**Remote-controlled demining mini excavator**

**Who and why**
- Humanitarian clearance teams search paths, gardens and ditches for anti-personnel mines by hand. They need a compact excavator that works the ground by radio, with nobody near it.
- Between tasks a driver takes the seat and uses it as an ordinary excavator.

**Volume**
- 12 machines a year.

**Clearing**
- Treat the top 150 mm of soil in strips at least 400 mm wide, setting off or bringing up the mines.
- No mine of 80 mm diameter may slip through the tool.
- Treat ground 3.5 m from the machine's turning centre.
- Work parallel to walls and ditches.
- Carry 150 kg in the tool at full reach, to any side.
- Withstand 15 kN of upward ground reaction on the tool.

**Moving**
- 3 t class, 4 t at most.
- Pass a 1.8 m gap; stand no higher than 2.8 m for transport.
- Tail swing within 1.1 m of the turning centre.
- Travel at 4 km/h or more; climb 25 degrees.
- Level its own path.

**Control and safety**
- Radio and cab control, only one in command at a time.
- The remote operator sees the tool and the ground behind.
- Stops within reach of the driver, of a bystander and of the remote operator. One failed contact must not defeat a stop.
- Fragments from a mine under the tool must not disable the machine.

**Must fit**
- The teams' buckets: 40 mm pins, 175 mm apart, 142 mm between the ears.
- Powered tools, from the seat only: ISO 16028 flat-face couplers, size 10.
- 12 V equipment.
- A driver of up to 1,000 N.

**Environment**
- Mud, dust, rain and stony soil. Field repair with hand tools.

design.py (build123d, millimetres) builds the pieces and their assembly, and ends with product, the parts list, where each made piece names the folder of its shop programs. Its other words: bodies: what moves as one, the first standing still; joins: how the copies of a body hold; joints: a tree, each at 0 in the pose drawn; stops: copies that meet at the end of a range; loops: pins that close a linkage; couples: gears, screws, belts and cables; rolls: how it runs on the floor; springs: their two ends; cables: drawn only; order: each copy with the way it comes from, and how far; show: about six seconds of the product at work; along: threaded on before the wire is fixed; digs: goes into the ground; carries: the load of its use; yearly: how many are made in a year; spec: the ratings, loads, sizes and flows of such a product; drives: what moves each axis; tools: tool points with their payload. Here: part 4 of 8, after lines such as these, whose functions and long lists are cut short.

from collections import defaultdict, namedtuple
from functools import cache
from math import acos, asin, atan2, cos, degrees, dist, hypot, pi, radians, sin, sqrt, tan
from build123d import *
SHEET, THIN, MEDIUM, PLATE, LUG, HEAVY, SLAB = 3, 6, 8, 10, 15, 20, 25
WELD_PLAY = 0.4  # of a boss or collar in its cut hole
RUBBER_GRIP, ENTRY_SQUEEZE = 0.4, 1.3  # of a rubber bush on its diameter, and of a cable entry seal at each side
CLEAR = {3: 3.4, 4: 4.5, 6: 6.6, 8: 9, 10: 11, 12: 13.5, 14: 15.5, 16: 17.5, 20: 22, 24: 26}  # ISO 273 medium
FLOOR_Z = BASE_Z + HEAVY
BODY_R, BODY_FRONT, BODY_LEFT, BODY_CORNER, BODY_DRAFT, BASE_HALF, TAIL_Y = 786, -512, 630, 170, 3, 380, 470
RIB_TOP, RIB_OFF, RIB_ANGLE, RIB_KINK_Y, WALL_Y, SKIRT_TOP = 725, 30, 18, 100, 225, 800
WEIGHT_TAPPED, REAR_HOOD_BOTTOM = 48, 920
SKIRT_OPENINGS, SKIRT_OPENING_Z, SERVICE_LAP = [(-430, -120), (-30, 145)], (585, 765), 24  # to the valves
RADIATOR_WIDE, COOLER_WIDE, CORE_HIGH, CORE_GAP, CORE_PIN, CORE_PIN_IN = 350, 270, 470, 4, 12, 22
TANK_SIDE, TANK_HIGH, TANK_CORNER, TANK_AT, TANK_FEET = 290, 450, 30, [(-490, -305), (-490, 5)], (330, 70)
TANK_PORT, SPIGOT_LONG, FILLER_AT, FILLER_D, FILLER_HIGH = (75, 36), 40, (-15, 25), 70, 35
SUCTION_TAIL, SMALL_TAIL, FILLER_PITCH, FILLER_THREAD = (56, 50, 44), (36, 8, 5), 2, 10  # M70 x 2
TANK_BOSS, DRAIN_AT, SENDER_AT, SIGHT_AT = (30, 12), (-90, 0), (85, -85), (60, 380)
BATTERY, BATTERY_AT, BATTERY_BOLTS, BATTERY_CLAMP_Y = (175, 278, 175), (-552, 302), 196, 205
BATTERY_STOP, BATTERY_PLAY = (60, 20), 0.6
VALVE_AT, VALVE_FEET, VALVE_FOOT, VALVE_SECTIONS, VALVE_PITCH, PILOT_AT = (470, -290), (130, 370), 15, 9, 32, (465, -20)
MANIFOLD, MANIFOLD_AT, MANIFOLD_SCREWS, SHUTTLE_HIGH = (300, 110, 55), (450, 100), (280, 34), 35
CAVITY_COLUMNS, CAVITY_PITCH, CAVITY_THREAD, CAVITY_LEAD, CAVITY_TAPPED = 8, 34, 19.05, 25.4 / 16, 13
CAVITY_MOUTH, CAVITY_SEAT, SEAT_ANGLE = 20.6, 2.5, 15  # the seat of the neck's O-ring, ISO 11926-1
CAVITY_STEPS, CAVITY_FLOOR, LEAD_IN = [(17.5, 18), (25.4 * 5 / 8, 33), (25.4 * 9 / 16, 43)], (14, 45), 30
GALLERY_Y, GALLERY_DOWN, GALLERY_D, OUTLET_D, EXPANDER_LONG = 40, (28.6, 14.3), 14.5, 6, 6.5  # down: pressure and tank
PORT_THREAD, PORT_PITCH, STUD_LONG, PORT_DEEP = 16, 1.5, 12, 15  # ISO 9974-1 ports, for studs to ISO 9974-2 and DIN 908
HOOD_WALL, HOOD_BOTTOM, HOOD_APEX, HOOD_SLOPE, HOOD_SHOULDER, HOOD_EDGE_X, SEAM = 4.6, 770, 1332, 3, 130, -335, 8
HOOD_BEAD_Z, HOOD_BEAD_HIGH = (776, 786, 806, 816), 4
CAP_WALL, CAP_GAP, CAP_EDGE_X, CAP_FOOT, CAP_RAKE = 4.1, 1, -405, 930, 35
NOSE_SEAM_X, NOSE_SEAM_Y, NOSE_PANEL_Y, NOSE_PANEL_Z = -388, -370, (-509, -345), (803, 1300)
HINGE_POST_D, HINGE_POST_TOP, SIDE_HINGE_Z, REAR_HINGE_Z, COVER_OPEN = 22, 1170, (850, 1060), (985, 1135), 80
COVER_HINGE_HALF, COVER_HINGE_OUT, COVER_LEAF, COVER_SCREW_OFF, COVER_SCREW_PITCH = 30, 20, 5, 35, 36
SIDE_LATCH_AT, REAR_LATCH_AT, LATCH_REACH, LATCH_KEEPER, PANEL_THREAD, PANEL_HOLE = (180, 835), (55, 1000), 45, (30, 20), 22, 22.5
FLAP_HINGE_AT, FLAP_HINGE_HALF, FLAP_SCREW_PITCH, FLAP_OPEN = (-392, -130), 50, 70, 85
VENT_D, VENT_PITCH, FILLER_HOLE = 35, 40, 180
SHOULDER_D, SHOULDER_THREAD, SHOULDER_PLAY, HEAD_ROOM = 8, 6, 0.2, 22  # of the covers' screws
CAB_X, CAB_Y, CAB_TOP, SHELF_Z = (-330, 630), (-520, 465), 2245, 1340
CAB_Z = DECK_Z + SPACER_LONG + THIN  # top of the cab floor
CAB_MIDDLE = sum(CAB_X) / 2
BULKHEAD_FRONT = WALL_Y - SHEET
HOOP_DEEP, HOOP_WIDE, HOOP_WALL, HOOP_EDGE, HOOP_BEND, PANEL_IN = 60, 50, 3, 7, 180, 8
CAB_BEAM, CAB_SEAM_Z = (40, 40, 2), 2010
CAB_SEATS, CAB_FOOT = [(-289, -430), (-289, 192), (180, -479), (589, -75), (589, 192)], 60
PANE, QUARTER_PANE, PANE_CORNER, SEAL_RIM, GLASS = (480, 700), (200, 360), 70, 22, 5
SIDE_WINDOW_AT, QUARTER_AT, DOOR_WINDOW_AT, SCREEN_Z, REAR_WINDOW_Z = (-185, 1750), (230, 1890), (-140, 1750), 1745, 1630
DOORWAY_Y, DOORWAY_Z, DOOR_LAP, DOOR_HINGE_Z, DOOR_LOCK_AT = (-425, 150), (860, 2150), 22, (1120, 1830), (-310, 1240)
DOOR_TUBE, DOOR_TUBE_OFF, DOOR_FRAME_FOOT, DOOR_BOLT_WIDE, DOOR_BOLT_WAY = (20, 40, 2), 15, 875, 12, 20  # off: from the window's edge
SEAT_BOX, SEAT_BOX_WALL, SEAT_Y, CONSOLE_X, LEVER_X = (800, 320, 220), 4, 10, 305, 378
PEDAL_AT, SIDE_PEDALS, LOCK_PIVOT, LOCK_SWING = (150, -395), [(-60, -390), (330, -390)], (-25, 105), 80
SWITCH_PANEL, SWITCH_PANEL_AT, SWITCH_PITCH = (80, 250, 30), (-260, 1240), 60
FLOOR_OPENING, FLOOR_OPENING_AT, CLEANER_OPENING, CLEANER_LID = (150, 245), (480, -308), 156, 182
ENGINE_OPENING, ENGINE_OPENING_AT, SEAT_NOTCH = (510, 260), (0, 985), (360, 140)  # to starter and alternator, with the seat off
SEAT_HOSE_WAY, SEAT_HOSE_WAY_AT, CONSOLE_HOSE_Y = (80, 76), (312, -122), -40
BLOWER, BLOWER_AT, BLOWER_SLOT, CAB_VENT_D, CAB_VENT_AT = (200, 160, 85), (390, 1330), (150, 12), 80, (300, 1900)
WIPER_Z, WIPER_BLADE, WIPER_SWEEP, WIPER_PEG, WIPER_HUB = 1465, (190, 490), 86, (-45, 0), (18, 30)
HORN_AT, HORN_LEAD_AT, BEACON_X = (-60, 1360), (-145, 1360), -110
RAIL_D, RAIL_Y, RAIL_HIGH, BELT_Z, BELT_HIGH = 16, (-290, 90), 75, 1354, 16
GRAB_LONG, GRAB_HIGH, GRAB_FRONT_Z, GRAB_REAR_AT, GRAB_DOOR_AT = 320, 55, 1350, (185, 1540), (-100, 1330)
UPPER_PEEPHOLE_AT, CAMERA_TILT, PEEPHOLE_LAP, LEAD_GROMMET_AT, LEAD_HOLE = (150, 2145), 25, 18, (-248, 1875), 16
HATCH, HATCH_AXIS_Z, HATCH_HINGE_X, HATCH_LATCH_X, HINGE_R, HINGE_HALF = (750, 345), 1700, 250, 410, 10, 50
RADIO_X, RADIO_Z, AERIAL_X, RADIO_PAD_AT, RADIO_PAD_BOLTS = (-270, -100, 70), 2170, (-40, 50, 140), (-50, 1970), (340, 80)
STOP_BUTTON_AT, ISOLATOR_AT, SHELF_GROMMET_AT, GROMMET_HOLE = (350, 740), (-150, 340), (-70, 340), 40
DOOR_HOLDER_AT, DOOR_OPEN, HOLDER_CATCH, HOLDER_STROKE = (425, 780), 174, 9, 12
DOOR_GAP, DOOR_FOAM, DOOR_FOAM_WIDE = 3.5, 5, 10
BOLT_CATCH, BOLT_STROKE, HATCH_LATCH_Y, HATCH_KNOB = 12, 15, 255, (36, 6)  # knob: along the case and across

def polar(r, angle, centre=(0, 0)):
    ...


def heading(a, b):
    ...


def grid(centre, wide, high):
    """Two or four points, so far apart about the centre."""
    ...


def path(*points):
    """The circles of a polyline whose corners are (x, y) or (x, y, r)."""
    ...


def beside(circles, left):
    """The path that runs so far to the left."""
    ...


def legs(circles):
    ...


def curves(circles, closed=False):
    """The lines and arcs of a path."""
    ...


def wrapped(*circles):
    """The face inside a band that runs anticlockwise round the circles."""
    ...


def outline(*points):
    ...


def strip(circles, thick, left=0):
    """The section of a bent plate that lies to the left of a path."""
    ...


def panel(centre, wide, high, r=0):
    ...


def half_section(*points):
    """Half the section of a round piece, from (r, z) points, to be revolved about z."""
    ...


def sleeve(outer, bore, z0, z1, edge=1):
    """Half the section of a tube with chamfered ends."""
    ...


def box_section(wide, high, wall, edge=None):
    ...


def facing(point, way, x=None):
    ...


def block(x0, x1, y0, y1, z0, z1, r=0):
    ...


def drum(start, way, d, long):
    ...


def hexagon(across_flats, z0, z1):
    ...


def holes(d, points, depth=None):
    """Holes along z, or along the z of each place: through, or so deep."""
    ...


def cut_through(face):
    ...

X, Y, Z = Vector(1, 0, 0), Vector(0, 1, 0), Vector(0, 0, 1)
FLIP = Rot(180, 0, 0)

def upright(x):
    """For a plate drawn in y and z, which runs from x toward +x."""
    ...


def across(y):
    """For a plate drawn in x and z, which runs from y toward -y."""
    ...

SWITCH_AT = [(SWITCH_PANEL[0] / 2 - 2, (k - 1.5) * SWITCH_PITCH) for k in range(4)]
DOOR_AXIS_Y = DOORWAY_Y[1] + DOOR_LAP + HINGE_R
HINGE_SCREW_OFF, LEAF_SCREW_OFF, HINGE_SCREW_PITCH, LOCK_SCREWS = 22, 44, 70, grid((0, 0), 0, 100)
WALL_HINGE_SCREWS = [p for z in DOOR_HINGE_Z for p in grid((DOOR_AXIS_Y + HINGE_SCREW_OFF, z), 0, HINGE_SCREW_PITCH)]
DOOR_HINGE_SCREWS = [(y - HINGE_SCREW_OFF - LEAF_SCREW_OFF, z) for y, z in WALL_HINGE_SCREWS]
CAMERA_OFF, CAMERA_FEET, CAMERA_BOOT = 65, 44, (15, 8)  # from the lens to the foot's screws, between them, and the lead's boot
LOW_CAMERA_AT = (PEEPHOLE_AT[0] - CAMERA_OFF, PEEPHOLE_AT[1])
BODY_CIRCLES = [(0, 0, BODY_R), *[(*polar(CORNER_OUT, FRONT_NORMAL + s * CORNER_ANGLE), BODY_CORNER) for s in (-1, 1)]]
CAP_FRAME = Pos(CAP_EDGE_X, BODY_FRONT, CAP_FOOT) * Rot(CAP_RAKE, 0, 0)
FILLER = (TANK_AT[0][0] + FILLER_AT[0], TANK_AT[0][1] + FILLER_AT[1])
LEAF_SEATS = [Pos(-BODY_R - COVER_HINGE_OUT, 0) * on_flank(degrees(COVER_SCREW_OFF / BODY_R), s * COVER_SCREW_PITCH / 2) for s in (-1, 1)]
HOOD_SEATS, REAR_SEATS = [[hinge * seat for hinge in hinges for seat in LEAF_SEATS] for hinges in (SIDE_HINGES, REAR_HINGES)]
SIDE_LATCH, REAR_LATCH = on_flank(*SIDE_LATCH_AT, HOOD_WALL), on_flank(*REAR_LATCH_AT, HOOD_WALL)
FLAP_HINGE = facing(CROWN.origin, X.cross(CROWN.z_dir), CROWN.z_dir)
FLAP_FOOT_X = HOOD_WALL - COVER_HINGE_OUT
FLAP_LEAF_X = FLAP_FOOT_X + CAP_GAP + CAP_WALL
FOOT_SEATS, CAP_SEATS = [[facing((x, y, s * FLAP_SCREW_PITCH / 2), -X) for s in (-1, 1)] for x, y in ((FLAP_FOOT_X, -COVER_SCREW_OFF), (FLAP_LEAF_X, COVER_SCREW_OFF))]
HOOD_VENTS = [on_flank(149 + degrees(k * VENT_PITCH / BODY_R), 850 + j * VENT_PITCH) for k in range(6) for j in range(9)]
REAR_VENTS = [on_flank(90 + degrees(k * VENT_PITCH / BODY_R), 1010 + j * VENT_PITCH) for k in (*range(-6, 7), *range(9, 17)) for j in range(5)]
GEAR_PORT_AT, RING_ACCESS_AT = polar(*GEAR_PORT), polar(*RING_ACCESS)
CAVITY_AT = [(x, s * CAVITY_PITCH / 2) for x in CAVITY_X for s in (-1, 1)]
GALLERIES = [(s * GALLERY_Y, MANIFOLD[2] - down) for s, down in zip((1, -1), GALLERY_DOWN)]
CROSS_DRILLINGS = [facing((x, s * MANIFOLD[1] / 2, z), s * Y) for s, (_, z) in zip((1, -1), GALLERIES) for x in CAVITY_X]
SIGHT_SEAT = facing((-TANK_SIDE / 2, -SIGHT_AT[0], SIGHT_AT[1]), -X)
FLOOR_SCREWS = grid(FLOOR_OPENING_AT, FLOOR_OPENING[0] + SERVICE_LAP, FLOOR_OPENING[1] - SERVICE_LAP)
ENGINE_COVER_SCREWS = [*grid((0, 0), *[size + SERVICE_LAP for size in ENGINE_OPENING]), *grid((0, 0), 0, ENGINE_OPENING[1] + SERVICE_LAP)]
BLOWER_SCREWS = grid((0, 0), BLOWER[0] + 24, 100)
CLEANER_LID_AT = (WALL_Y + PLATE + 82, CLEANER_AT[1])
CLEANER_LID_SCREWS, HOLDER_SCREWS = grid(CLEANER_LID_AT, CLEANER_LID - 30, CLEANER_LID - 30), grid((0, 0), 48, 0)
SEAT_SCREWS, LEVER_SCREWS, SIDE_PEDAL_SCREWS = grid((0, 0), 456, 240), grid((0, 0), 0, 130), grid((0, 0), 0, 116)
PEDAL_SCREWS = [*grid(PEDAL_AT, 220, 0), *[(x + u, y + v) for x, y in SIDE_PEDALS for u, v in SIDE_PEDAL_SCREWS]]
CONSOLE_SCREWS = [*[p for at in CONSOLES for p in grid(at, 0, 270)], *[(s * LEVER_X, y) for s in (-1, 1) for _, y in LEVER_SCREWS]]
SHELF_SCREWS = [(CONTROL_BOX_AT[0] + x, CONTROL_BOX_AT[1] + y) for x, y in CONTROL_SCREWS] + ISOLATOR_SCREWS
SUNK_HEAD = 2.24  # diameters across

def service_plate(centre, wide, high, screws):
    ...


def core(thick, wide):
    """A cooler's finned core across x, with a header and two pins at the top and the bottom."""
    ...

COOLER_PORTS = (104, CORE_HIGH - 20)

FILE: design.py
def make_oil_cooler():
    with BuildPart() as part:
        add(core(44, COOLER_WIDE))
        add([drum((0, -COOLER_WIDE / 2, z), -Y, 28, 16) for z in COOLER_PORTS])
    return part.part


# ================================================================ Tanks, battery and valves
def make_tank_floor():
    with BuildPart() as part:
        with BuildSketch():
            RectangleRounded(TANK_SIDE + 12, TANK_SIDE + 12, TANK_CORNER + 6)
            RectangleRounded(TANK_FEET[0] + 30, TANK_FEET[1] + 34, 10)
        extrude(amount=THIN)
        holes(CLEAR[10], grid((0, 0), *TANK_FEET))
        holes(PORT_THREAD, [DRAIN_AT])
    return part.part


def tank_wall(tail, sight=False):
    """Half a tank's wall."""
    half = TANK_SIDE / 2
    with BuildPart() as part:
        extrude(strip(path((half, 0), (half, -half, TANK_CORNER), (-half, -half, TANK_CORNER), (-half, 0)), SHEET, -SHEET), TANK_HIGH)
        holes(tail[0] + WELD_PLAY, [facing((half, -TANK_PORT[0], TANK_PORT[1]), X)], 2 * SHEET)
        if sight:
            holes(TANK_BOSS[0] + WELD_PLAY, [SIGHT_SEAT], 2 * SHEET)
    return part.part


def make_tank_wall():
    return tank_wall(SMALL_TAIL)


def make_suction_wall():
    return tank_wall(SUCTION_TAIL, sight=True)


def make_tank_boss():
    with BuildPart() as part:
        revolve(half_section((0, 0), (TANK_BOSS[0] / 2, 0), (TANK_BOSS[0] / 2, TANK_BOSS[1] - 1), (TANK_BOSS[0] / 2 - 1, TANK_BOSS[1]), (0, TANK_BOSS[1])))
        Hole(PORT_THREAD / 2)
    return part.part


def make_sight_glass():
    with BuildPart() as part:
        add([drum((0, 0, 0), -Z, PORT_THREAD, STUD_LONG), hexagon(22, 0, 7)])
        holes(12, [(0, 0, 7)], 2)
    return part.part


def make_level_sender():
    with BuildPart() as part:
        add([drum((0, 0, 0), -Z, 12, TANK_HIGH - 15), drum((0, 0, 0), -Z, PORT_THREAD, STUD_LONG), hexagon(24, 0, 10), drum((0, 0, 10), Z, 20, 14)])
    return part.part


def make_tank_top():
    with BuildPart() as part:
        extrude(panel((0, 0), TANK_SIDE + 8, TANK_SIDE + 8, TANK_CORNER + 4), SHEET)
        holes(FILLER_D + WELD_PLAY, [FILLER_AT])
        holes(TANK_BOSS[0] + WELD_PLAY, [SENDER_AT])
    return part.part


SPIGOT_ROOT, BEAD_LONG, BEAD_HIGH = 10, 5, 0.6


def spigot(root_d, tail, bore):
    """A hose tail with a bead, behind which the hose's clip sits."""
    root, r, bead = root_d / 2, tail / 2, tail / 2 + BEAD_HIGH
    with BuildPart() as part:
        revolve(half_section((0, 0), (root, 0), (root, SPIGOT_ROOT), (r, SPIGOT_ROOT), (r, SPIGOT_LONG - BEAD_LONG), (bead, SPIGOT_LONG - BEAD_LONG), (bead, SPIGOT_LONG - 3), (r - 0.4, SPIGOT_LONG), (0, SPIGOT_LONG)))
        Hole(bore / 2)
    return part.part


def make_suction_spigot():
    return spigot(*SUCTION_TAIL)


def make_small_spigot():
    return spigot(*SMALL_TAIL)


def make_filler_neck():
    """From its threaded mouth."""
    with BuildPart() as part:
        revolve(sleeve(FILLER_D, FILLER_D - 10, 0, FILLER_HIGH))
    return part.part


def make_filler_cap():
    with BuildPart() as part:
        revolve(half_section((0, 0), (FILLER_D / 2, 0), (FILLER_D / 2, -FILLER_THREAD), (42, -FILLER_THREAD), (42, 16), (36, 22), (0, 22)))
    return part.part


FILTER_PORT = (60, 24)  # along y and above the neck


def make_return_filter():
    """Its head screws on the oil tank's neck, and its element hangs inside."""
    with BuildPart() as part:
        revolve(half_section((0, -300), (28, -300), (28, 0), (FILLER_D / 2, 0), (FILLER_D / 2, -FILLER_THREAD), (42, -FILLER_THREAD), (42, 42), (36, 48), (0, 48)))
        add(drum((0, 0, FILTER_PORT[1]), Y, 25, FILTER_PORT[0]))
    return part.part


def make_battery():
    """EN 50342 LN3, low case."""
    wide, long, high = BATTERY
    with BuildPart() as part:
        add([block(-wide / 2, wide / 2, -long / 2, long / 2, 0, high, 6), *[drum((50, y, high), Z, 18, 20) for y in (-40, 105)]])
    return part.part


def make_battery_stop():
    """One stands at each side of the battery's foot."""
    with BuildPart() as part:
        extrude(panel((0, BATTERY_STOP[1] / 2), *BATTERY_STOP, 2), THIN)
    return part.part


def make_battery_clamp():
    with BuildPart() as part:
        extrude(panel((0, 0), BATTERY_BOLTS + 26, 30, 6), THIN)
        holes(CLEAR[8], grid((0, 0), BATTERY_BOLTS, 0))
    return part.part


def make_isolator():
    with BuildPart() as part:
        add([block(-22, 22, -44, 44, 0, 5, 8), drum((0, 0, 5), Z, 44, 50), block(-5, 5, -24, 24, 55, 80), *[drum((0, y, 42), X, 10, 32) for y in (-11, 11)]])
        holes(CLEAR[6], grid((0, 0), 0, 70))
    return part.part


VALVE_Y = [(k - (VALVE_SECTIONS - 1) / 2) * VALVE_PITCH for k in range(VALVE_SECTIONS)]
VALVE_PORTS = ((-38, 112), (30, 145))  # x and z of each section's two elbows, which point to -x

def make_main_valve():
    """Nine sections along y between their end covers, a pilot cap at each end of each spool."""
    end = VALVE_SECTIONS * VALVE_PITCH / 2
    with BuildPart() as part:
        add([block(-80, 80, -VALVE_FEET[1] / 2 - 13, VALVE_FEET[1] / 2 + 13, 0, VALVE_FOOT, 8), block(-62, 62, -end - 28, end + 28, 12, 85)])
        for y in VALVE_Y:
            add([block(-70, 70, y - 15, y + 15, 12, 92), drum((-118, y, 45), X, 27, 236), *[block(x - 16, x + 10, y - 10, y + 10, 92, z + 11) for x, z in VALVE_PORTS]])
        holes(CLEAR[10], grid((0, 0), *VALVE_FEET))
    return part.part


def make_pilot_unit():
    """Filter, check valve, safety solenoid, selector and accumulator on one block."""
    with BuildPart() as part:
        add([block(-60, 60, -56, 56, 0, VALVE_FOOT, 6), block(-70, 70, -33, 33, 12, 70), drum((-48, 0, 70), Z, 36, 65), drum((-8, 0, 70), Z, 36, 65), drum((42, 0, 70), Z, 25, 25), drum((42, 0, 90), Z, 62, 95)])
        holes(CLEAR[10], grid((0, 0), 0, 90))
    return part.part


SHUTTLE_PORTS = [(x, z) for z in (26, 9) for x in (97, 112, 127, 142)]


def make_shuttle_block():
    """Sixteen shuttle valves in a sandwich plate under the manifold, with an O-ring at each outlet."""
    with BuildPart() as part:
        add(block(-MANIFOLD[0] / 2, MANIFOLD[0] / 2, -MANIFOLD[1] / 2, MANIFOLD[1] / 2, 0, SHUTTLE_HIGH))
        add([drum((s * x, -MANIFOLD[1] / 2, z), -Y, 12, 8) for s in (-1, 1) for x, z in SHUTTLE_PORTS])
        holes(CLEAR[8], grid((0, 0), *MANIFOLD_SCREWS))
    return part.part


SEAT_FOOT = CAVITY_MOUTH - 2 * CAVITY_SEAT * tan(radians(SEAT_ANGLE))


def cavity():
    """Half the section of a cartridge's cavity, from its mouth; a cone leads each seal into its land."""
    cone = lambda outer, inner: (outer - inner) / 2 / tan(radians(LEAD_IN))
    (core, first), (upper, second), (lower, third) = CAVITY_STEPS
    wall = [(CAVITY_MOUTH, 0), (SEAT_FOOT, CAVITY_SEAT), (CAVITY_THREAD, CAVITY_SEAT + (SEAT_FOOT - CAVITY_THREAD) / 2), (CAVITY_THREAD, CAVITY_TAPPED), (core, CAVITY_TAPPED), (core, first), (upper, first + cone(core, upper))]
    wall += [(upper, second), (lower, second + cone(upper, lower)), (lower, third), (CAVITY_FLOOR[0], third), CAVITY_FLOOR]
    return half_section((0, 0), *[(d / 2, -deep) for d, deep in wall], (0, -CAVITY_FLOOR[1]))


CROSS_DEEP = (MANIFOLD[1] + CAVITY_PITCH) / 2


def make_manifold():
    """Cross drillings join each pair of cavities to the pressure and tank galleries, clear of the seals' lands; each outlet goes down to the shuttle block."""
    long, wide, high = MANIFOLD
    with BuildPart() as one:
        revolve(cavity())
    with BuildPart() as part:
        Box(long, wide, high, align=(Align.CENTER, Align.CENTER, Align.MIN))
        holes(GALLERY_D, [facing((0, *at), X) for at in GALLERIES])
        holes(PORT_THREAD, [facing((s * long / 2, *at), s * X) for at in GALLERIES for s in (-1, 1)], PORT_DEEP)
        with Locations(*[(*p, high) for p in CAVITY_AT]):
            add(one.part, mode=Mode.SUBTRACT)
        holes(OUTLET_D, CROSS_DRILLINGS, CROSS_DEEP)
        holes(OUTLET_D, CAVITY_AT)
        holes(CLEAR[8], grid((0, 0), *MANIFOLD_SCREWS))
    return part.part


def make_proportional_valve():
    """Its seals are drawn as they sit: the neck's O-ring in its seat, and two in their lands."""
    (_, first), (upper, second), (lower, third) = CAVITY_STEPS
    seals = [drum((0, 0, -deep), -Z, d - 0.02, 4.5) for d, deep in ((upper, first + 2), (lower, second + 3))]
    with BuildPart() as part:
        revolve(half_section((0, 1 - third), (6.5, 1 - third), (6.5, -10), (CAVITY_THREAD / 2, -10), (CAVITY_THREAD / 2, -CAVITY_SEAT), (CAVITY_MOUTH / 2 - 0.02, 0), (12, 0), (12, 10), (14, 10), (14, 58), (7, 58), (7, 74), (0, 74)))
        add(seals)
    return part.part


def make_expander_plug():
    with BuildPart() as part:
        add(drum((0, 0, 0), -Z, OUTLET_D, EXPANDER_LONG))
    return part.part


def make_port_adaptor():
    with BuildPart() as part:
        add([drum((0, 0, 0), -Z, PORT_THREAD, STUD_LONG), hexagon(22, 0, 9), drum((0, 0, 9), Z, 14, 14)])
        Hole(4)
    return part.part


def make_port_plug():
    with BuildPart() as part:
        add([drum((0, 0, 0), -Z, PORT_THREAD, STUD_LONG), drum((0, 0, 0), Z, 21, 4)])
        add(hexagon(8, -3, 4), mode=Mode.SUBTRACT)
    return part.part


# ================================================================ Covers
@cache
def hood_body(out):
    """The solid whose face lies so far outside the covers' inner face."""
    slope = tan(radians(HOOD_SLOPE))
    peak = HOOD_APEX + out / cos(radians(HOOD_SLOPE))
    with BuildPart() as part:
        extrude(Pos(0, 0, FLOOR_Z) * wrapped(*beside(BODY_CIRCLES, -out)), 1000)
        revolve(half_section((0, 0), (1000, 0), (1000, peak - 1000 * slope), (0, peak)), mode=Mode.INTERSECT)
        fillet([e for e in part.edges() if e.bounding_box().min.Z > peak - 100 and e.center().Z < peak - 25], HOOD_SHOULDER + out)
    return part.part


def beaded_body(out):
    """The same with the bead along the side cover's foot."""
    low, rise, fall, high = HOOD_BEAD_Z
    taper = degrees(atan2(HOOD_BEAD_HIGH, rise - low))
    rise, fall = rise - out * tan(radians(taper / 2)), fall + out * tan(radians(taper / 2))
    crest = wrapped(*beside(BODY_CIRCLES, -out - HOOD_BEAD_HIGH))
    with BuildPart() as part:
        add(hood_body(out))
        extrude(Pos(0, 0, rise) * crest, fall - rise)
        extrude(Pos(0, 0, fall) * crest, high - fall + 3, taper=taper)
        extrude(-(Pos(0, 0, rise) * crest), rise - low + 3, taper=taper)
    return part.part


SIDE_COVER_HOLES = {
    VENT_D: HOOD_VENTS,
    CLEAR[SHOULDER_D]: [*HOOD_SEATS, *[FLAP_HINGE * seat * FLIP for seat in FOOT_SEATS]],
    HEAD_ROOM: [FLAP_HINGE * seat * FLIP * Pos(0, 0, FLAP_FOOT_X - FLAP_LEAF_X) for seat in CAP_SEATS],
    PANEL_HOLE: [SIDE_LATCH],
}
REAR_HOOD_HOLES = {VENT_D: REAR_VENTS, CLEAR[SHOULDER_D]: REAR_SEATS, PANEL_HOLE: [REAR_LATCH]}
CAP_HOLES = {CLEAR[SHOULDER_D]: [CAP_FRAME.inverse() * FLAP_HINGE * seat * FLIP for seat in CAP_SEATS]}


def cover_holes(sizes):
    for d, places in sizes.items():
        holes(d, [place * Pos(0, 0, 10) for place in places], 20)


def make_side_cover():
    with BuildPart() as part:
        add(beaded_body(HOOD_WALL))
        add(beaded_body(0), mode=Mode.SUBTRACT)
        add(block(-1000, HOOD_EDGE_X, -1000, TAIL_Y - SEAM, HOOD_BOTTOM, 2000), mode=Mode.INTERSECT)
        add(block(NOSE_SEAM_X, 0, -1000, NOSE_SEAM_Y, 0, 2000), mode=Mode.SUBTRACT)
        holes(FILLER_HOLE, [(*FILLER, HOOD_APEX)], 100)
        cover_holes(SIDE_COVER_HOLES)
    return part.part


def make_filler_cover():
    """The dark flap over the side cover's nose; its rim lies in one raked plane, z = 0."""
    own, inner = CAP_FRAME.inverse(), HOOD_WALL + CAP_GAP
    with BuildPart() as part:
        add(own * hood_body(inner + CAP_WALL))
        add(own * hood_body(inner), mode=Mode.SUBTRACT)
        add(block(-600, 0, -200, 1200, 0, 600), mode=Mode.INTERSECT)
        cover_holes(CAP_HOLES)
    return part.part


def make_nose_panel():
    """Stays on the cab's front pillar when the side cover swings open; its top end lies under that cover."""
    (front, rear), (low, high) = NOSE_PANEL_Y, NOSE_PANEL_Z
    edge_x = NOSE_SEAM_X + SEAM / 2
    with BuildPart() as part:
        extrude(upright(edge_x) * strip(path((rear, high), (front, high, HOOD_SHOULDER), (front, low)), SHEET), CAB_X[0] - edge_x)
    return part.part


def make_rear_hood():
    with BuildPart() as part:
        add(hood_body(HOOD_WALL))
        add(hood_body(0), mode=Mode.SUBTRACT)
        add(block(-1000, 1000, TAIL_Y, 1000, REAR_HOOD_BOTTOM, 2000), mode=Mode.INTERSECT)
        cover_holes(REAR_HOOD_HOLES)
    return part.part


def make_shoulder_screw(wall):
    """M6. Its shoulder seats on the steel, so that the plastic cover bears no preload."""
    head = wall + SHOULDER_PLAY
    with BuildPart() as part:
        revolve(half_section((0, -SHOULDER_THREAD), (3, -SHOULDER_THREAD), (3, 0), (SHOULDER_D / 2, 0), (SHOULDER_D / 2, head), (8, head), (8, head + 2), (4, head + 4), (0, head + 4)))
        add(hexagon(4, head + 1, head + 4), mode=Mode.SUBTRACT)
    return part.part


def knuckles(half, opens):
    """The fixed half of a cover's hinge: two knuckles, the pin, and the bar that stops the leaf's nose."""
    ends = [drum((0, 0, s * half), -s * Z, 20, 2 * half / 3 - 0.3) for s in (-1, 1)]
    return [*ends, drum((0, 0, -half), Z, 6, 2 * half), Rot(0, 0, -opens) * block(6.3, 9, -5, -2, -half / 2, half / 2)]


def knuckle(half):
    return [drum((0, 0, -half / 3), Z, 12, 2 * half / 3), block(0, 8.7, -2, 2, -half / 3, half / 3)]


def make_cover_hinge_base():
    """Its arms reach through the seam to the post."""
    half = COVER_HINGE_HALF
    with BuildPart() as part:
        add([*knuckles(half, COVER_OPEN), *[block(-COVER_HINGE_OUT - THIN, 0, -2, 2, z, z + 2 * half / 3 - 0.3) for z in (-half, half / 3 + 0.3)]])
    return part.part


def make_cover_hinge_leaf():
    """Cranked, so that its plate lies inside the cover."""
    half, inside = COVER_HINGE_HALF, -COVER_HINGE_OUT - COVER_LEAF
    with BuildPart() as part:
        with BuildSketch(Plane.XY.offset(-half)):
            with Locations((-BODY_R - COVER_HINGE_OUT, 0)):
                Circle(BODY_R)
                Circle(BODY_R - COVER_LEAF, mode=Mode.SUBTRACT)
            add(outline((2 * inside, 2.5), (0, 2.5), (0, COVER_SCREW_OFF + 12), (2 * inside, COVER_SCREW_OFF + 12)), mode=Mode.INTERSECT)
        extrude(amount=2 * half)
        add([*knuckle(half), block(inside, 0, -2, 2, -half / 3, half / 3), block(inside, -COVER_HINGE_OUT - 0.5, 0, 4, -half / 3, half / 3)])
        holes(6.1, [(0, 0)])
        holes(6, LEAF_SEATS, 2 * COVER_LEAF)
    return part.part


def make_flap_hinge_base():
    half = FLAP_HINGE_HALF
    with BuildPart() as part:
        add([*knuckles(half, FLAP_OPEN), block(FLAP_FOOT_X, FLAP_FOOT_X + COVER_LEAF, -COVER_SCREW_OFF - 12, 0, -half, half)])
        add([block(FLAP_FOOT_X, 0, -10, 0, z, z + 2 * half / 3 - 0.3) for z in (-half, half / 3 + 0.3)])
        holes(6, [seat * FLIP * Pos(0, 0, COVER_LEAF) for seat in FOOT_SEATS], COVER_LEAF)
    return part.part


def make_flap_hinge_leaf():
    half = FLAP_HINGE_HALF
    with BuildPart() as part:
        add([*knuckle(half), block(FLAP_LEAF_X, FLAP_LEAF_X + COVER_LEAF, 11, COVER_SCREW_OFF + 12, -half, half), block(FLAP_LEAF_X + 2, 0, 2, 14, -half / 3, half / 3)])
        holes(6.1, [(0, 0)])
        holes(6, [seat * FLIP * Pos(0, 0, COVER_LEAF) for seat in CAP_SEATS], COVER_LEAF)
    return part.part


CAM_FACE = -HOOD_WALL - THIN - 0.7


def make_latch_body():
    """From the cover's outer face; two lugs on its flange end the cam's quarter turn."""
    with BuildPart() as part:
        add([drum((0, 0, 7), -Z, PANEL_THREAD, 12), drum((0, 0, CAM_FACE + 0.1), Z, 30, -CAM_FACE - HOOD_WALL - 0.25)])
        add([block(*span, CAM_FACE - SHEET, CAM_FACE + 1) for span in ((-13, -9, -8, -3), (3, 8, 9, 13))])
        Hole(5.05)
    return part.part


def make_latch_cam():
    with BuildPart() as part:
        extrude(Pos(0, 0, CAM_FACE - SHEET) * wrapped((0, 0, 9), (0, 9 - LATCH_REACH, 9)), SHEET)
        add([drum((0, 0, CAM_FACE), Z, 10, 8 - CAM_FACE), drum((0, 0, 7.1), Z, 20, 4), block(-3, 3, -9, 9, 10, 26, 2)])
    return part.part


# ================================================================ Cab
def cab_line(inset, front_z, rear_z):
    """Up the cab's front, over its roof and down its back, so far inside its hoops' outer face."""
    front, rear, top, r = CAB_Y[0] + inset, CAB_Y[1] - inset, CAB_TOP - inset, HOOP_BEND + HOOP_DEEP / 2 - inset
    return [(front, front_z), (front, top, r), (rear, top, r), (rear, rear_z)]


HOOP_LINE = cab_line(HOOP_DEEP / 2, CAB_Z, SHELF_Z)
CAB_INSIDE = CAB_X[1] - CAB_X[0] - 2 * HOOP_WIDE
LOOM_WAY_AT, LOOM_WAY, LOOM_HOLE = (490, 196), (120, 40), 54
# What passes through the seals of floor and shelf: x and y from the middle, and the diameter
LOOM_LINES = {"stop button": (-51, 7, 6), "blade lever": (-39, 0, 13), "right console": (-18, 0, 24), "left console": (9, 0, 24), "valves": (30, 2, 12), "pilot unit": (44, 2, 8)}
SHELF_LINES = {"battery": (-4, 8, 12), "starter": (-4, -8, 12), "return": (8, -9, 6), "engine": (10, 3, 10)}
RAIL_LINE = [(RAIL_Y[0], 0), (RAIL_Y[0], RAIL_HIGH, 2 * RAIL_D), (RAIL_Y[1], RAIL_HIGH, 2 * RAIL_D), (RAIL_Y[1], 0)]
GRAB_LINE = [(-GRAB_LONG / 2, 0), (-GRAB_LONG / 2, GRAB_HIGH, 2 * RAIL_D), (GRAB_LONG / 2, GRAB_HIGH, 2 * RAIL_D), (GRAB_LONG / 2, 0)]


def bent(points, profile):
    """A bar or tube of that section, bent along a path in the xy plane; the section's x lies in that plane."""
    circles = points if len(points[0]) == 3 else path(*points)
    start, end = legs(circles)[0]
    with BuildPart() as part:
        sweep(facing((*start, 0), (*polar(1, heading(start, end)), 0), (*polar(1, heading(start, end) + 90), 0)) * profile, Wire(curves(circles)))
    return part.part


def round_section(d, wall=0):
    return Face(Wire.make_circle(d / 2), [Wire.make_circle(d / 2 - wall)] if wall else [])


def make_cab_hoop():
    return bent(HOOP_LINE, box_section(HOOP_DEEP, HOOP_WIDE, HOOP_WALL, HOOP_EDGE))


def make_roof_rail():
    return bent(RAIL_LINE, round_section(RAIL_D))


def make_grab_rail():
    return bent(GRAB_LINE, round_section(RAIL_D))


def make_belt_rail():
    """Under the right side's windows, from pillar to pillar."""
    with BuildPart() as part:
        extrude(panel((sum(CAB_Y) / 2, BELT_Z), CAB_Y[1] - CAB_Y[0] - 2 * HOOP_DEEP, BELT_HIGH), THIN)
    return part.part


def make_cab_beam():
    with BuildPart() as part:
        extrude(box_section(*CAB_BEAM), CAB_INSIDE)
    return part.part


def make_cab_floor():
    with BuildPart() as part:
        extrude(outline((CAB_X[0], CAB_Y[0], 7), (CAB_X[1], CAB_Y[0], 7), (CAB_X[1], WALL_Y), (CAB_X[0], WALL_Y)), THIN)
        cut_through(panel(LOOM_WAY_AT, *LOOM_WAY, 15))
        cut_through(panel(FLOOR_OPENING_AT, *FLOOR_OPENING, 20))
        holes(60, [PEDAL_AT])
        holes(GROMMET_HOLE, [*SIDE_PEDALS, RING_ACCESS_AT])
        holes(CLEAR[10], CAB_SEATS)
        holes(CLEAR[8], PEDAL_SCREWS)
        holes(6, FLOOR_SCREWS)
    return part.part


def make_floor_cover():
    """Over the main valve's work ports."""
    return service_plate(FLOOR_OPENING_AT, *[size + 2 * SERVICE_LAP for size in FLOOR_OPENING], FLOOR_SCREWS)


def make_cab_foot():
    """Welded to the floor and to the wall beside it, under a cab screw's head."""
    with BuildPart() as part:
        extrude(panel((0, 0), CAB_FOOT, CAB_FOOT, 3), PLATE)
        Hole(CLEAR[10] / 2)
    return part.part


def make_switch_panel():
    wide, long, down = SWITCH_PANEL
    with BuildPart() as part:
        extrude(across(0) * strip(path((wide, -down), (wide, 0, 2 * SHEET), (0, 0)), SHEET), long / 2, both=True)
        holes(PANEL_HOLE, SWITCH_AT)
    return part.part


TRIM_LIP, TRIM_WALL = 3, 4


def make_loom_seal():
    """From the floor's top. It shuts the opening and grips each line; without the slits by which they go in"""
    shape = lambda out: panel((0, 0), LOOM_WAY[0] + 2 * out, LOOM_WAY[1] + 2 * out, 15 + out)
    with BuildPart() as part:
        extrude(Pos(0, 0, -THIN) * shape(ENTRY_SQUEEZE), THIN)
        for z in (0, -THIN - TRIM_LIP):
            extrude(Pos(0, 0, z) * shape(TRIM_LIP), TRIM_LIP)
        for x, y, d in LOOM_LINES.values():
            holes(d, [(x, y)])
    return part.part


def make_grommet(hole=GROMMET_HOLE, bores=None):
    """An open ring, or a seal with a bore for each cable."""
    with BuildPart() as part:
        add([drum((0, 0, 0), -Z, hole, SHEET), *[drum((0, 0, z), Z, hole + 2 * TRIM_LIP, TRIM_LIP) for z in (0, -SHEET - TRIM_LIP)]])
        for x, y, d in bores or [(0, 0, hole - 2 * TRIM_WALL)]:
            holes(d, [(x, y)])
    return part.part


def make_fire_wall():
    """Behind the seat, and over the engine as a shelf."""
    with BuildPart() as part:
        extrude(upright(CAB_X[0]) * strip(path((BULKHEAD_FRONT, CAB_Z), (BULKHEAD_FRONT, SHELF_Z, 2 * SHEET), (CAB_Y[1], SHELF_Z)), SHEET, -SHEET), CAB_X[1] - CAB_X[0])
        holes(CLEAR[6], [(*p, SHELF_Z) for p in SHELF_SCREWS], 2 * SHEET)
        holes(GROMMET_HOLE, [(*SHELF_GROMMET_AT, SHELF_Z)], 2 * SHEET)
        cut_through(across(0) * panel(ENGINE_OPENING_AT, *ENGINE_OPENING, 20))
    return part.part


def engine_rim(thick, hole):
    with BuildPart() as part:
        extrude(panel((0, 0), *[size + 2 * SERVICE_LAP for size in ENGINE_OPENING], 12), thick)
        cut_through(panel((0, 0), *ENGINE_OPENING, 20))
        holes(hole, ENGINE_COVER_SCREWS)
    return part.part


def make_cover_frame():
    """Stiffens the fire wall round its opening, and holds the cover 30 from the alternator, which swings out to tension its belt."""
    return engine_rim(LUG, 6)


def make_cover_gasket():
    return engine_rim(SHEET, CLEAR[6])


def make_engine_cover():
    return service_plate((0, 0), *[size + 2 * SERVICE_LAP for size in ENGINE_OPENING], ENGINE_COVER_SCREWS)


def cab_wall():
    """The outline of a side wall inside its hoop."""
    return outline(*cab_line(HOOP_DEEP, CAB_Z, SHELF_Z), (BULKHEAD_FRONT, SHELF_Z, 2 * SHEET), (BULKHEAD_FRONT, CAB_Z))


def make_right_wall():
    with BuildPart() as part:
        extrude(cab_wall(), SHEET)
        cut_through(panel(SIDE_WINDOW_AT, *PANE, PANE_CORNER))
        cut_through(panel(QUARTER_AT, *QUARTER_PANE, PANE_CORNER))
    return part.part


def doorway(lap):
    (front, rear), (low, high) = DOORWAY_Y, DOORWAY_Z
    return outline((front - lap, low - lap, 30 + lap), (rear + lap, low - lap, 30 + lap), (rear + lap, high + lap, 30 + lap), (front - lap, high + lap, 115 + lap))


def make_left_wall():
    with BuildPart() as part:
        extrude(cab_wall(), SHEET)
        cut_through(doorway(0))
        holes(CLEAR[6], WALL_HINGE_SCREWS)
        holes(CAB_VENT_D, [CAB_VENT_AT])
    return part.part


def make_pump_cover():
    top = SHELF_Z - SHEET
    with BuildPart() as part:
        extrude(outline((WALL_Y, SKIRT_TOP + 2), (CAB_Y[1], SKIRT_TOP + 2), (CAB_Y[1], top), (WALL_Y, top, SHEET)), SHEET)
        for k in range(7):
            cut_through(panel(((WALL_Y + CAB_Y[1]) / 2, 870 + 35 * k), 160, 12, 5))
        cut_through(panel(CLEANER_LID_AT, CLEANER_OPENING, CLEANER_OPENING, 70))
        holes(CLEAR[6], CLEANER_LID_SCREWS)
    return part.part


def make_cleaner_lid():
    """The air cleaner's element comes out behind it."""
    return service_plate(CLEANER_LID_AT, CLEANER_LID, CLEANER_LID, CLEANER_LID_SCREWS)


def make_cab_front():
    with BuildPart() as part:
        extrude(panel((CAB_MIDDLE, (CAB_Z + CAB_SEAM_Z) / 2), CAB_INSIDE, CAB_SEAM_Z - CAB_Z), SHEET)
        cut_through(panel((CAB_MIDDLE, SCREEN_Z), *PANE[::-1], PANE_CORNER))
        holes(CLEAR[6], grid(LOW_CAMERA_AT, 0, CAMERA_FEET))
        holes(CAMERA_BOOT[0] + 1, [LOW_CAMERA_AT])
        holes(LEAD_HOLE, [LEAD_GROMMET_AT, HORN_LEAD_AT])
        holes(CLEAR[8], [HORN_AT])
        with Locations((CAB_MIDDLE, WIPER_Z)):
            Hole(PANEL_HOLE / 2)
            holes(CLEAR[6], [WIPER_PEG])
        with Locations(BLOWER_AT):
            holes(CLEAR[6], BLOWER_SCREWS)
        for k in range(-2, 3):
            cut_through(panel((BLOWER_AT[0], BLOWER_AT[1] + 2 * k * BLOWER_SLOT[1]), *BLOWER_SLOT, 5))
    return part.part


def make_cab_roof():
    rear = facing((0, CAB_Y[1] - PANEL_IN, 0), -Y, X)
    with BuildPart() as part:
        extrude(upright(CAB_X[0] + HOOP_WIDE) * strip(path(*cab_line(PANEL_IN, CAB_SEAM_Z, SHELF_Z)), SHEET, -SHEET), CAB_INSIDE)
        extrude(rear * panel((CAB_MIDDLE, REAR_WINDOW_Z), *PANE[::-1], PANE_CORNER), 2 * SHEET, mode=Mode.SUBTRACT)
        holes(LOOM_HOLE, [rear * Pos(*RADIO_PAD_AT) * FLIP], 2 * SHEET)
    return part.part


def make_seat_box():
    """Cut away under the seat, before the engine cover. The hoses of the right console and the blade lever run inside it."""
    wide, deep, high = SEAT_BOX
    bend = 2 * SEAT_BOX_WALL + 1
    with BuildPart() as part:
        extrude(upright(-wide / 2) * strip(path((deep / 2, -high), (deep / 2, 0, bend), (-deep / 2, 0, bend), (-deep / 2, -high)), SEAT_BOX_WALL), wide)
        holes(CLEAR[8], SEAT_SCREWS + CONSOLE_SCREWS)
        cut_through(panel((0, deep / 2), SEAT_NOTCH[0], 2 * SEAT_NOTCH[1], 20))
        extrude(across(deep / 2) * panel(SEAT_HOSE_WAY_AT, *SEAT_HOSE_WAY, 20), SEAT_BOX_WALL, mode=Mode.SUBTRACT)
        holes(GROMMET_HOLE, [(-CONSOLE_X, CONSOLE_HOSE_Y)])
        holes(PANEL_HOLE, [(-LEVER_X, 0)])
    return part.part


def window_seal(pane):
    with BuildPart() as part:
        extrude(panel((0, 0), pane[0] + 2 * SEAL_RIM, pane[1] + 2 * SEAL_RIM, PANE_CORNER + SEAL_RIM), SHEET)
        cut_through(panel((0, 0), pane[0] - 8, pane[1] - 8, PANE_CORNER - 4))
    return part.part


def make_window_seal():
    return window_seal(PANE)


def make_quarter_seal():
    return window_seal(QUARTER_PANE)


def make_glass(pane):
    with BuildPart() as part:
        extrude(panel((0, 0), pane[0] + SEAL_RIM, pane[1] + SEAL_RIM, PANE_CORNER + SEAL_RIM / 2), GLASS)
    return part.part


def make_door():
    with BuildPart() as part:
        extrude(doorway(DOOR_LAP), SHEET)
        cut_through(panel(DOOR_WINDOW_AT, *PANE, PANE_CORNER))
        cut_through(panel(DOOR_LOCK_AT, 52, 72, 6))
        holes(CLEAR[6], DOOR_HINGE_SCREWS + [(DOOR_LOCK_AT[0] + x, DOOR_LOCK_AT[1] + y) for x, y in LOCK_SCREWS])
    return part.part


(STILE_FRONT, DOOR_WAIST), _, _, (STILE_REAR, DOOR_HEAD) = grid(DOOR_WINDOW_AT, *[size + 2 * DOOR_TUBE_OFF for size in PANE])
DOOR_FRAME_LINE = [(STILE_FRONT, DOOR_FRAME_FOOT), *[(y, DOOR_HEAD, PANE_CORNER + DOOR_TUBE_OFF) for y in (STILE_FRONT, STILE_REAR)], (STILE_REAR, DOOR_FRAME_FOOT)]
DOOR_RAIL_LONG, DOOR_RAIL_VENT = STILE_REAR - STILE_FRONT - DOOR_TUBE[0], 4
BOLT_TIP, BOLT_FACE = DOORWAY_Y[0] - DOOR_LOCK_AT[0] - BOLT_CATCH, -DOOR_GAP - SHEET - 0.1
BOLT_WAY_AT = (STILE_FRONT - DOOR_TUBE[0] / 2, DOOR_LOCK_AT[1], DOOR_TUBE[1] / 2 + BOLT_FACE - 7.6)


def make_door_frame():
    """Both stiles and the head, stitch welded inside the skin. The lock's bolt passes through the front stile."""
    with BuildPart() as part:
        add(bent(DOOR_FRAME_LINE, box_section(*DOOR_TUBE)))
        holes(DOOR_BOLT_WAY, [facing(BOLT_WAY_AT, -X)], DOOR_TUBE[0])
    return part.part


def make_door_rail():
    """Between the stiles, under the window and at the foot."""
    with BuildPart() as part:
        extrude(upright(0) * box_section(*DOOR_TUBE), DOOR_RAIL_LONG / 2, both=True)
        holes(DOOR_RAIL_VENT, [facing((0, -DOOR_TUBE[0] / 2, 0), -Y)], 2 * DOOR_TUBE[2])
    return part.part


def make_door_seal():
    """A strip with its ends butted under the sill. It is drawn free; the shut door squeezes it by 30%."""
    with BuildPart() as part:
        extrude(doorway(DOOR_FOAM_WIDE), DOOR_FOAM)
        cut_through(doorway(0))
        cut_through(panel((sum(DOORWAY_Y) / 2, DOORWAY_Z[0]), 0.5, 4 * DOOR_FOAM_WIDE))
    return part.part


def make_door_lock():
    """On the door's inner face: the paddle lies flush in the skin, over its finger well, and a lever opens it from inside."""
    mouth, half = -70, DOOR_BOLT_WIDE / 2 + 0.1
    with BuildPart() as part:
        add([block(-36, 36, -62, 62, -6, 0, 10), block(mouth, 25, -35, 35, -26, 0, 6), block(-24, 24, -32, 32, 0, SHEET, 8), block(-10, 10, -8, 50, -34, -26, 4)])
        add([block(-14, 21, -28, 28, -22, 0, 4), block(0, 21, -28, 28, -22, SHEET, 4)], mode=Mode.SUBTRACT)
        add([block(mouth, -40, -half, half, BOLT_FACE - 12.1, BOLT_FACE + 0.1), block(-40, BOLT_STROKE - 30, -14.1, 14.1, BOLT_FACE - 12.1, BOLT_FACE + 0.1)], mode=Mode.SUBTRACT)
        holes(6, LOCK_SCREWS, 6)
    return part.part


def make_door_bolt():
    """Its flat catches behind the doorway's edge, and its ramp lets the door slam."""
    with BuildPart() as part:
        extrude(across(0) * outline((BOLT_TIP, BOLT_FACE), (BOLT_TIP, BOLT_FACE - 1), (BOLT_TIP + 14, BOLT_FACE - 12), (-40, BOLT_FACE - 12), (-40, BOLT_FACE)), DOOR_BOLT_WIDE / 2, both=True)
        add(block(-40, -30, -14, 14, BOLT_FACE - 12, BOLT_FACE))
    return part.part


def open_door(y, face):
    """How far a face of the open door stands out from the holder's foot, so far behind its middle."""
    ajar = radians(180 - DOOR_OPEN)
    return HINGE_R - PANEL_IN + (HINGE_R - DOOR_GAP - face) / cos(ajar) + (DOOR_HOLDER_AT[0] + y - DOOR_AXIS_Y) * tan(ajar)


HOLDER_EDGE, HOLDER_BOLT_Z = DOORWAY_Z[0] - DOOR_LAP - DOOR_HOLDER_AT[1], open_door(6, 0) + 0.5


def make_door_holder():
    """The open door's bottom edge passes over its case, up to its post."""
    top, z = HOLDER_EDGE - 3, HOLDER_BOLT_Z
    with BuildPart() as part:
        add([block(-34, 34, -14, 14, 0, 5, 6), block(-14, 14, -20, top, 0, z + 17), block(-10, 10, top, top + 25, 0, open_door(-10, SHEET))])
        add([block(-6.1, 6.1, 15, top, z - 0.1, z + 12.1), block(-9.1, 9.1, 7 - HOLDER_STROKE, 15, z - 0.1, z + 12.1)], mode=Mode.SUBTRACT)
        holes(CLEAR[6], HOLDER_SCREWS)
    return part.part


def make_holder_bolt():
    """The door pushes it down by its ramp, and it springs up behind the door's edge."""
    tip, z = HOLDER_EDGE + HOLDER_CATCH, HOLDER_BOLT_Z
    with BuildPart() as part:
        extrude(upright(-6) * outline((15, z), (tip, z), (tip, z + 1), (tip - 10, z + 12), (15, z + 12)), 12)
        add(block(-9, 9, 7, 15, z, z + 12))
    return part.part


def hinge_holes(x, face):
    with Locations(*[facing((x, face, s * HINGE_SCREW_PITCH / 2), Y) for s in (-1, 1)]):
        CounterSinkHole(CLEAR[6] / 2, SUNK_HEAD * 3, 4, 90)


def make_hinge_base(screwed):
    """A hinge's pin between two knuckles; its foot is welded down, or is a leaf for two screws."""
    with BuildPart() as part:
        for z in (-HINGE_HALF, 20.3):
            extrude(Pos(0, 0, z) * wrapped((0, 0, HINGE_R - 0.5), (-6, -HINGE_R, 0), (5, -HINGE_R, 0)), HINGE_HALF - 20.3)
        add(drum((0, 0, -HINGE_HALF), Z, 10, 2 * HINGE_HALF))
        if screwed:
            add([block(-32, -12, -HINGE_R, 4 - HINGE_R, -HINGE_HALF, HINGE_HALF), *[block(-12, 0, -HINGE_R, 4 - HINGE_R, z, z + 25) for z in (-HINGE_HALF, HINGE_HALF - 25)]])
            hinge_holes(-HINGE_SCREW_OFF, 4 - HINGE_R)
    return part.part

def make_hinge_leaf(screwed):
    face = DOOR_GAP + SHEET - HINGE_R
    with BuildPart() as part:
        extrude(wrapped((0, 0, HINGE_R - 0.5), (HINGE_R, -4, 0), (HINGE_R, 7, 0)), 20, both=True)
        if screwed:
            add([block(HINGE_R + 2, LEAF_SCREW_OFF + 10, face, face + 4, -HINGE_HALF, HINGE_HALF), block(0, HINGE_R + 2, face, face + 4, -20, 20)])
            hinge_holes(LEAF_SCREW_OFF, face + 4)
        Hole(5.1)
    return part.part


def make_seat():
    with BuildPart() as part:
        extrude(upright(-205) * outline((-260, 60, 20), (178, 60), (205, 640, 18), (162, 640, 18), (130, 150, 40), (-260, 165, 40)), 410)
        add([block(-240, 240, -140, 140, 0, 5, 10), block(-170, 170, -130, 130, 5, 60, 10)])
        holes(CLEAR[8], SEAT_SCREWS)
    return part.part


def make_console():
    """An arm rest console with its pilot joystick."""
    with BuildPart() as part:
        extrude(upright(-48) * outline((-120, 0), (120, 0), (120, 260, 25), (-25, 260, 25), (-120, 200, 25)), 96)
        add([block(-25, 25, -148, 148, 0, 5, 8), drum((0, -68, 210), (0, -1, 4), 60, 60), drum((0, -68, 210), (0, -1, 4), 34, 190)])
        holes(CLEAR[8], grid((0, 0), 0, 270))
    return part.part


def lever_case():
    add([block(-18, 18, -78, 78, 0, 5, 6), block(-18, 18, -50, 50, 0, LOCK_PIVOT[1] + 25, 6)])
    holes(CLEAR[8], LEVER_SCREWS)


def make_blade_lever():
    with BuildPart() as part:
        lever_case()
        add([drum((0, 0, 120), (0, -1, 5), 12, 230), drum((0, -40, 320), (0, -1, 5), 30, 60)])
    return part.part


def make_lock_case():
    """Holds the lock lever's pin, detent and switch."""
    with BuildPart() as part:
        lever_case()
        slot = wrapped((*LOCK_PIVOT, 8.05), *[(*polar(100, angle, LOCK_PIVOT), 8.05) for angle in (90, 90 + LOCK_SWING)])
        extrude(upright(0) * slot, 6.1, both=True, mode=Mode.SUBTRACT)
        add(drum((-10, *LOCK_PIVOT), X, 8, 20))
    return part.part


def make_lock_lever():
    """Raised, as here, it shuts off the levers' pilot oil; lowered, it bars the doorway and shuts off the radio's."""
    y, z = LOCK_PIVOT
    with BuildPart() as part:
        extrude(upright(0) * wrapped((y, z, 8), (y, z + 240, 8)), 6, both=True)
        add(drum((0, y, z + 220), Z, 28, 100))
        holes(8.1, [facing((0, y, z), X)])
    return part.part


def make_pedal():
    """A rocking pedal on its pilot valve."""
    with BuildPart() as part:
        add([block(-35, 35, -70, 70, 0, 5, 8), block(-28, 28, -30, 30, 5, 55, 8), block(-32, 32, -46, 46, 55, 63, 10)])
        holes(CLEAR[8], SIDE_PEDAL_SCREWS)
    return part.part


def make_travel_levers():
    """The twin pilot valve of the tracks, with its pedals and levers."""
    with BuildPart() as part:
        add([block(-125, 125, -50, 50, 0, 5, 10), block(-70, 70, -42, 42, 5, 55, 10)])
        for s in (-1, 1):
            add([block(s * 52 - 32, s * 52 + 32, -60, 70, 55, 65, 10), drum((s * 24, -20, 60), (0, 1, 8), 16, 520), drum((s * 24, 40, 540), (0, 1, 8), 34, 70)])
        holes(CLEAR[8], grid((0, 0), 220, 0))
    return part.part


def make_blower():
    """Draws outside air from behind the armour through its filter, and blows it up the screen; the cab stands under a slight pressure."""
    wide, high, deep = BLOWER
    with BuildPart() as part:
        extrude(panel((0, 0), wide + 44, 124, 8), 4)
        extrude(panel((0, 0), wide, high, 12), deep)
        add([block(-85, 85, high / 2, high / 2 + 40, 12, 48), drum((60, -45, deep), Z, 26, 12), block(-85, 30, -65, 65, deep, deep + 3, 8)])  # nozzle, switch and filter lid
        add([block(-80, 80, -60, 60, 0, 44, 6), block(-78, 78, 0, high / 2 + 40, 16, 44)], mode=Mode.SUBTRACT)
        holes(CLEAR[6], BLOWER_SCREWS)
    return part.part


def make_cab_vent():
    """Lets the cab's air out; without its rubber flap"""
    with BuildPart() as part:
        add([drum((0, 0, 0), Z, CAB_VENT_D + 24, 4), drum((0, 0, 0), -Z, CAB_VENT_D - 0.6, 18)])
        for y, long in ((-24, 44), (-8, 66), (8, 66), (24, 44)):
            cut_through(panel((0, y), long, 11, 4))
    return part.part


WIPER_SHAFT, WIPER_FLATS, WIPER_STUD, WIPER_CRANK = 12, 9, 12, (0, 18, -4, 4, -40, -32)
WIPER_END = WIPER_HUB[1] + WIPER_STUD


def make_wiper_motor():
    """From the cab's face, through which its threaded bush and its peg stand."""
    _, reach, _, half, low, high = WIPER_CRANK
    with BuildPart() as part:
        add([block(-65, 35, -25, 25, -55, -SHEET, 10), drum((-65, 0, -30), -X, 50, 90), drum((0, 0, -SHEET), Z, PANEL_THREAD, 14), drum((*WIPER_PEG, -SHEET), Z, 6, 5)])
        holes(WIPER_SHAFT + 0.1, [(0, 0, WIPER_HUB[0])], WIPER_HUB[0] - low + 0.1)
        extrude(Pos(0, 0, low - 0.1) * wrapped((0, 0, half + 0.02), *[(*polar(reach + 1, 90 + s * WIPER_SWEEP / 2), half + 0.02) for s in (-1, 0, 1)]), high - low + 0.2, mode=Mode.SUBTRACT)
    return part.part


def wiper_flats(play, high):
    """The spindle's end with its two flats, from the shoulder."""
    half = (WIPER_FLATS + play) / 2
    return drum((0, 0, 0), Z, WIPER_SHAFT + play, high) & block(-WIPER_SHAFT, WIPER_SHAFT, -half, half, WIPER_HUB[0], high)


def make_wiper_spindle():
    with BuildPart() as part:
        add([block(*WIPER_CRANK), drum((0, 0, WIPER_CRANK[4]), Z, WIPER_SHAFT, WIPER_HUB[0] - WIPER_CRANK[4])])
        add([wiper_flats(0, WIPER_HUB[1] - 1), drum((0, 0, 0), Z, 8, WIPER_END)])
    return part.part


def make_wiper_arm():
    """Along x. A nut holds its hub on the spindle's flats, and its blade lies on the screen."""
    (low, high), (near, far) = WIPER_HUB, WIPER_BLADE
    with BuildPart() as part:
        add([drum((0, 0, low), Z, 22, high - low), block(0, (near + far) / 2, -5, 5, low + 4, low + 8), block(near, far, -3, 3, SHEET + GLASS + 0.1, low + 4)])
        add(wiper_flats(0.05, WIPER_HUB[1]), mode=Mode.SUBTRACT)
    return part.part
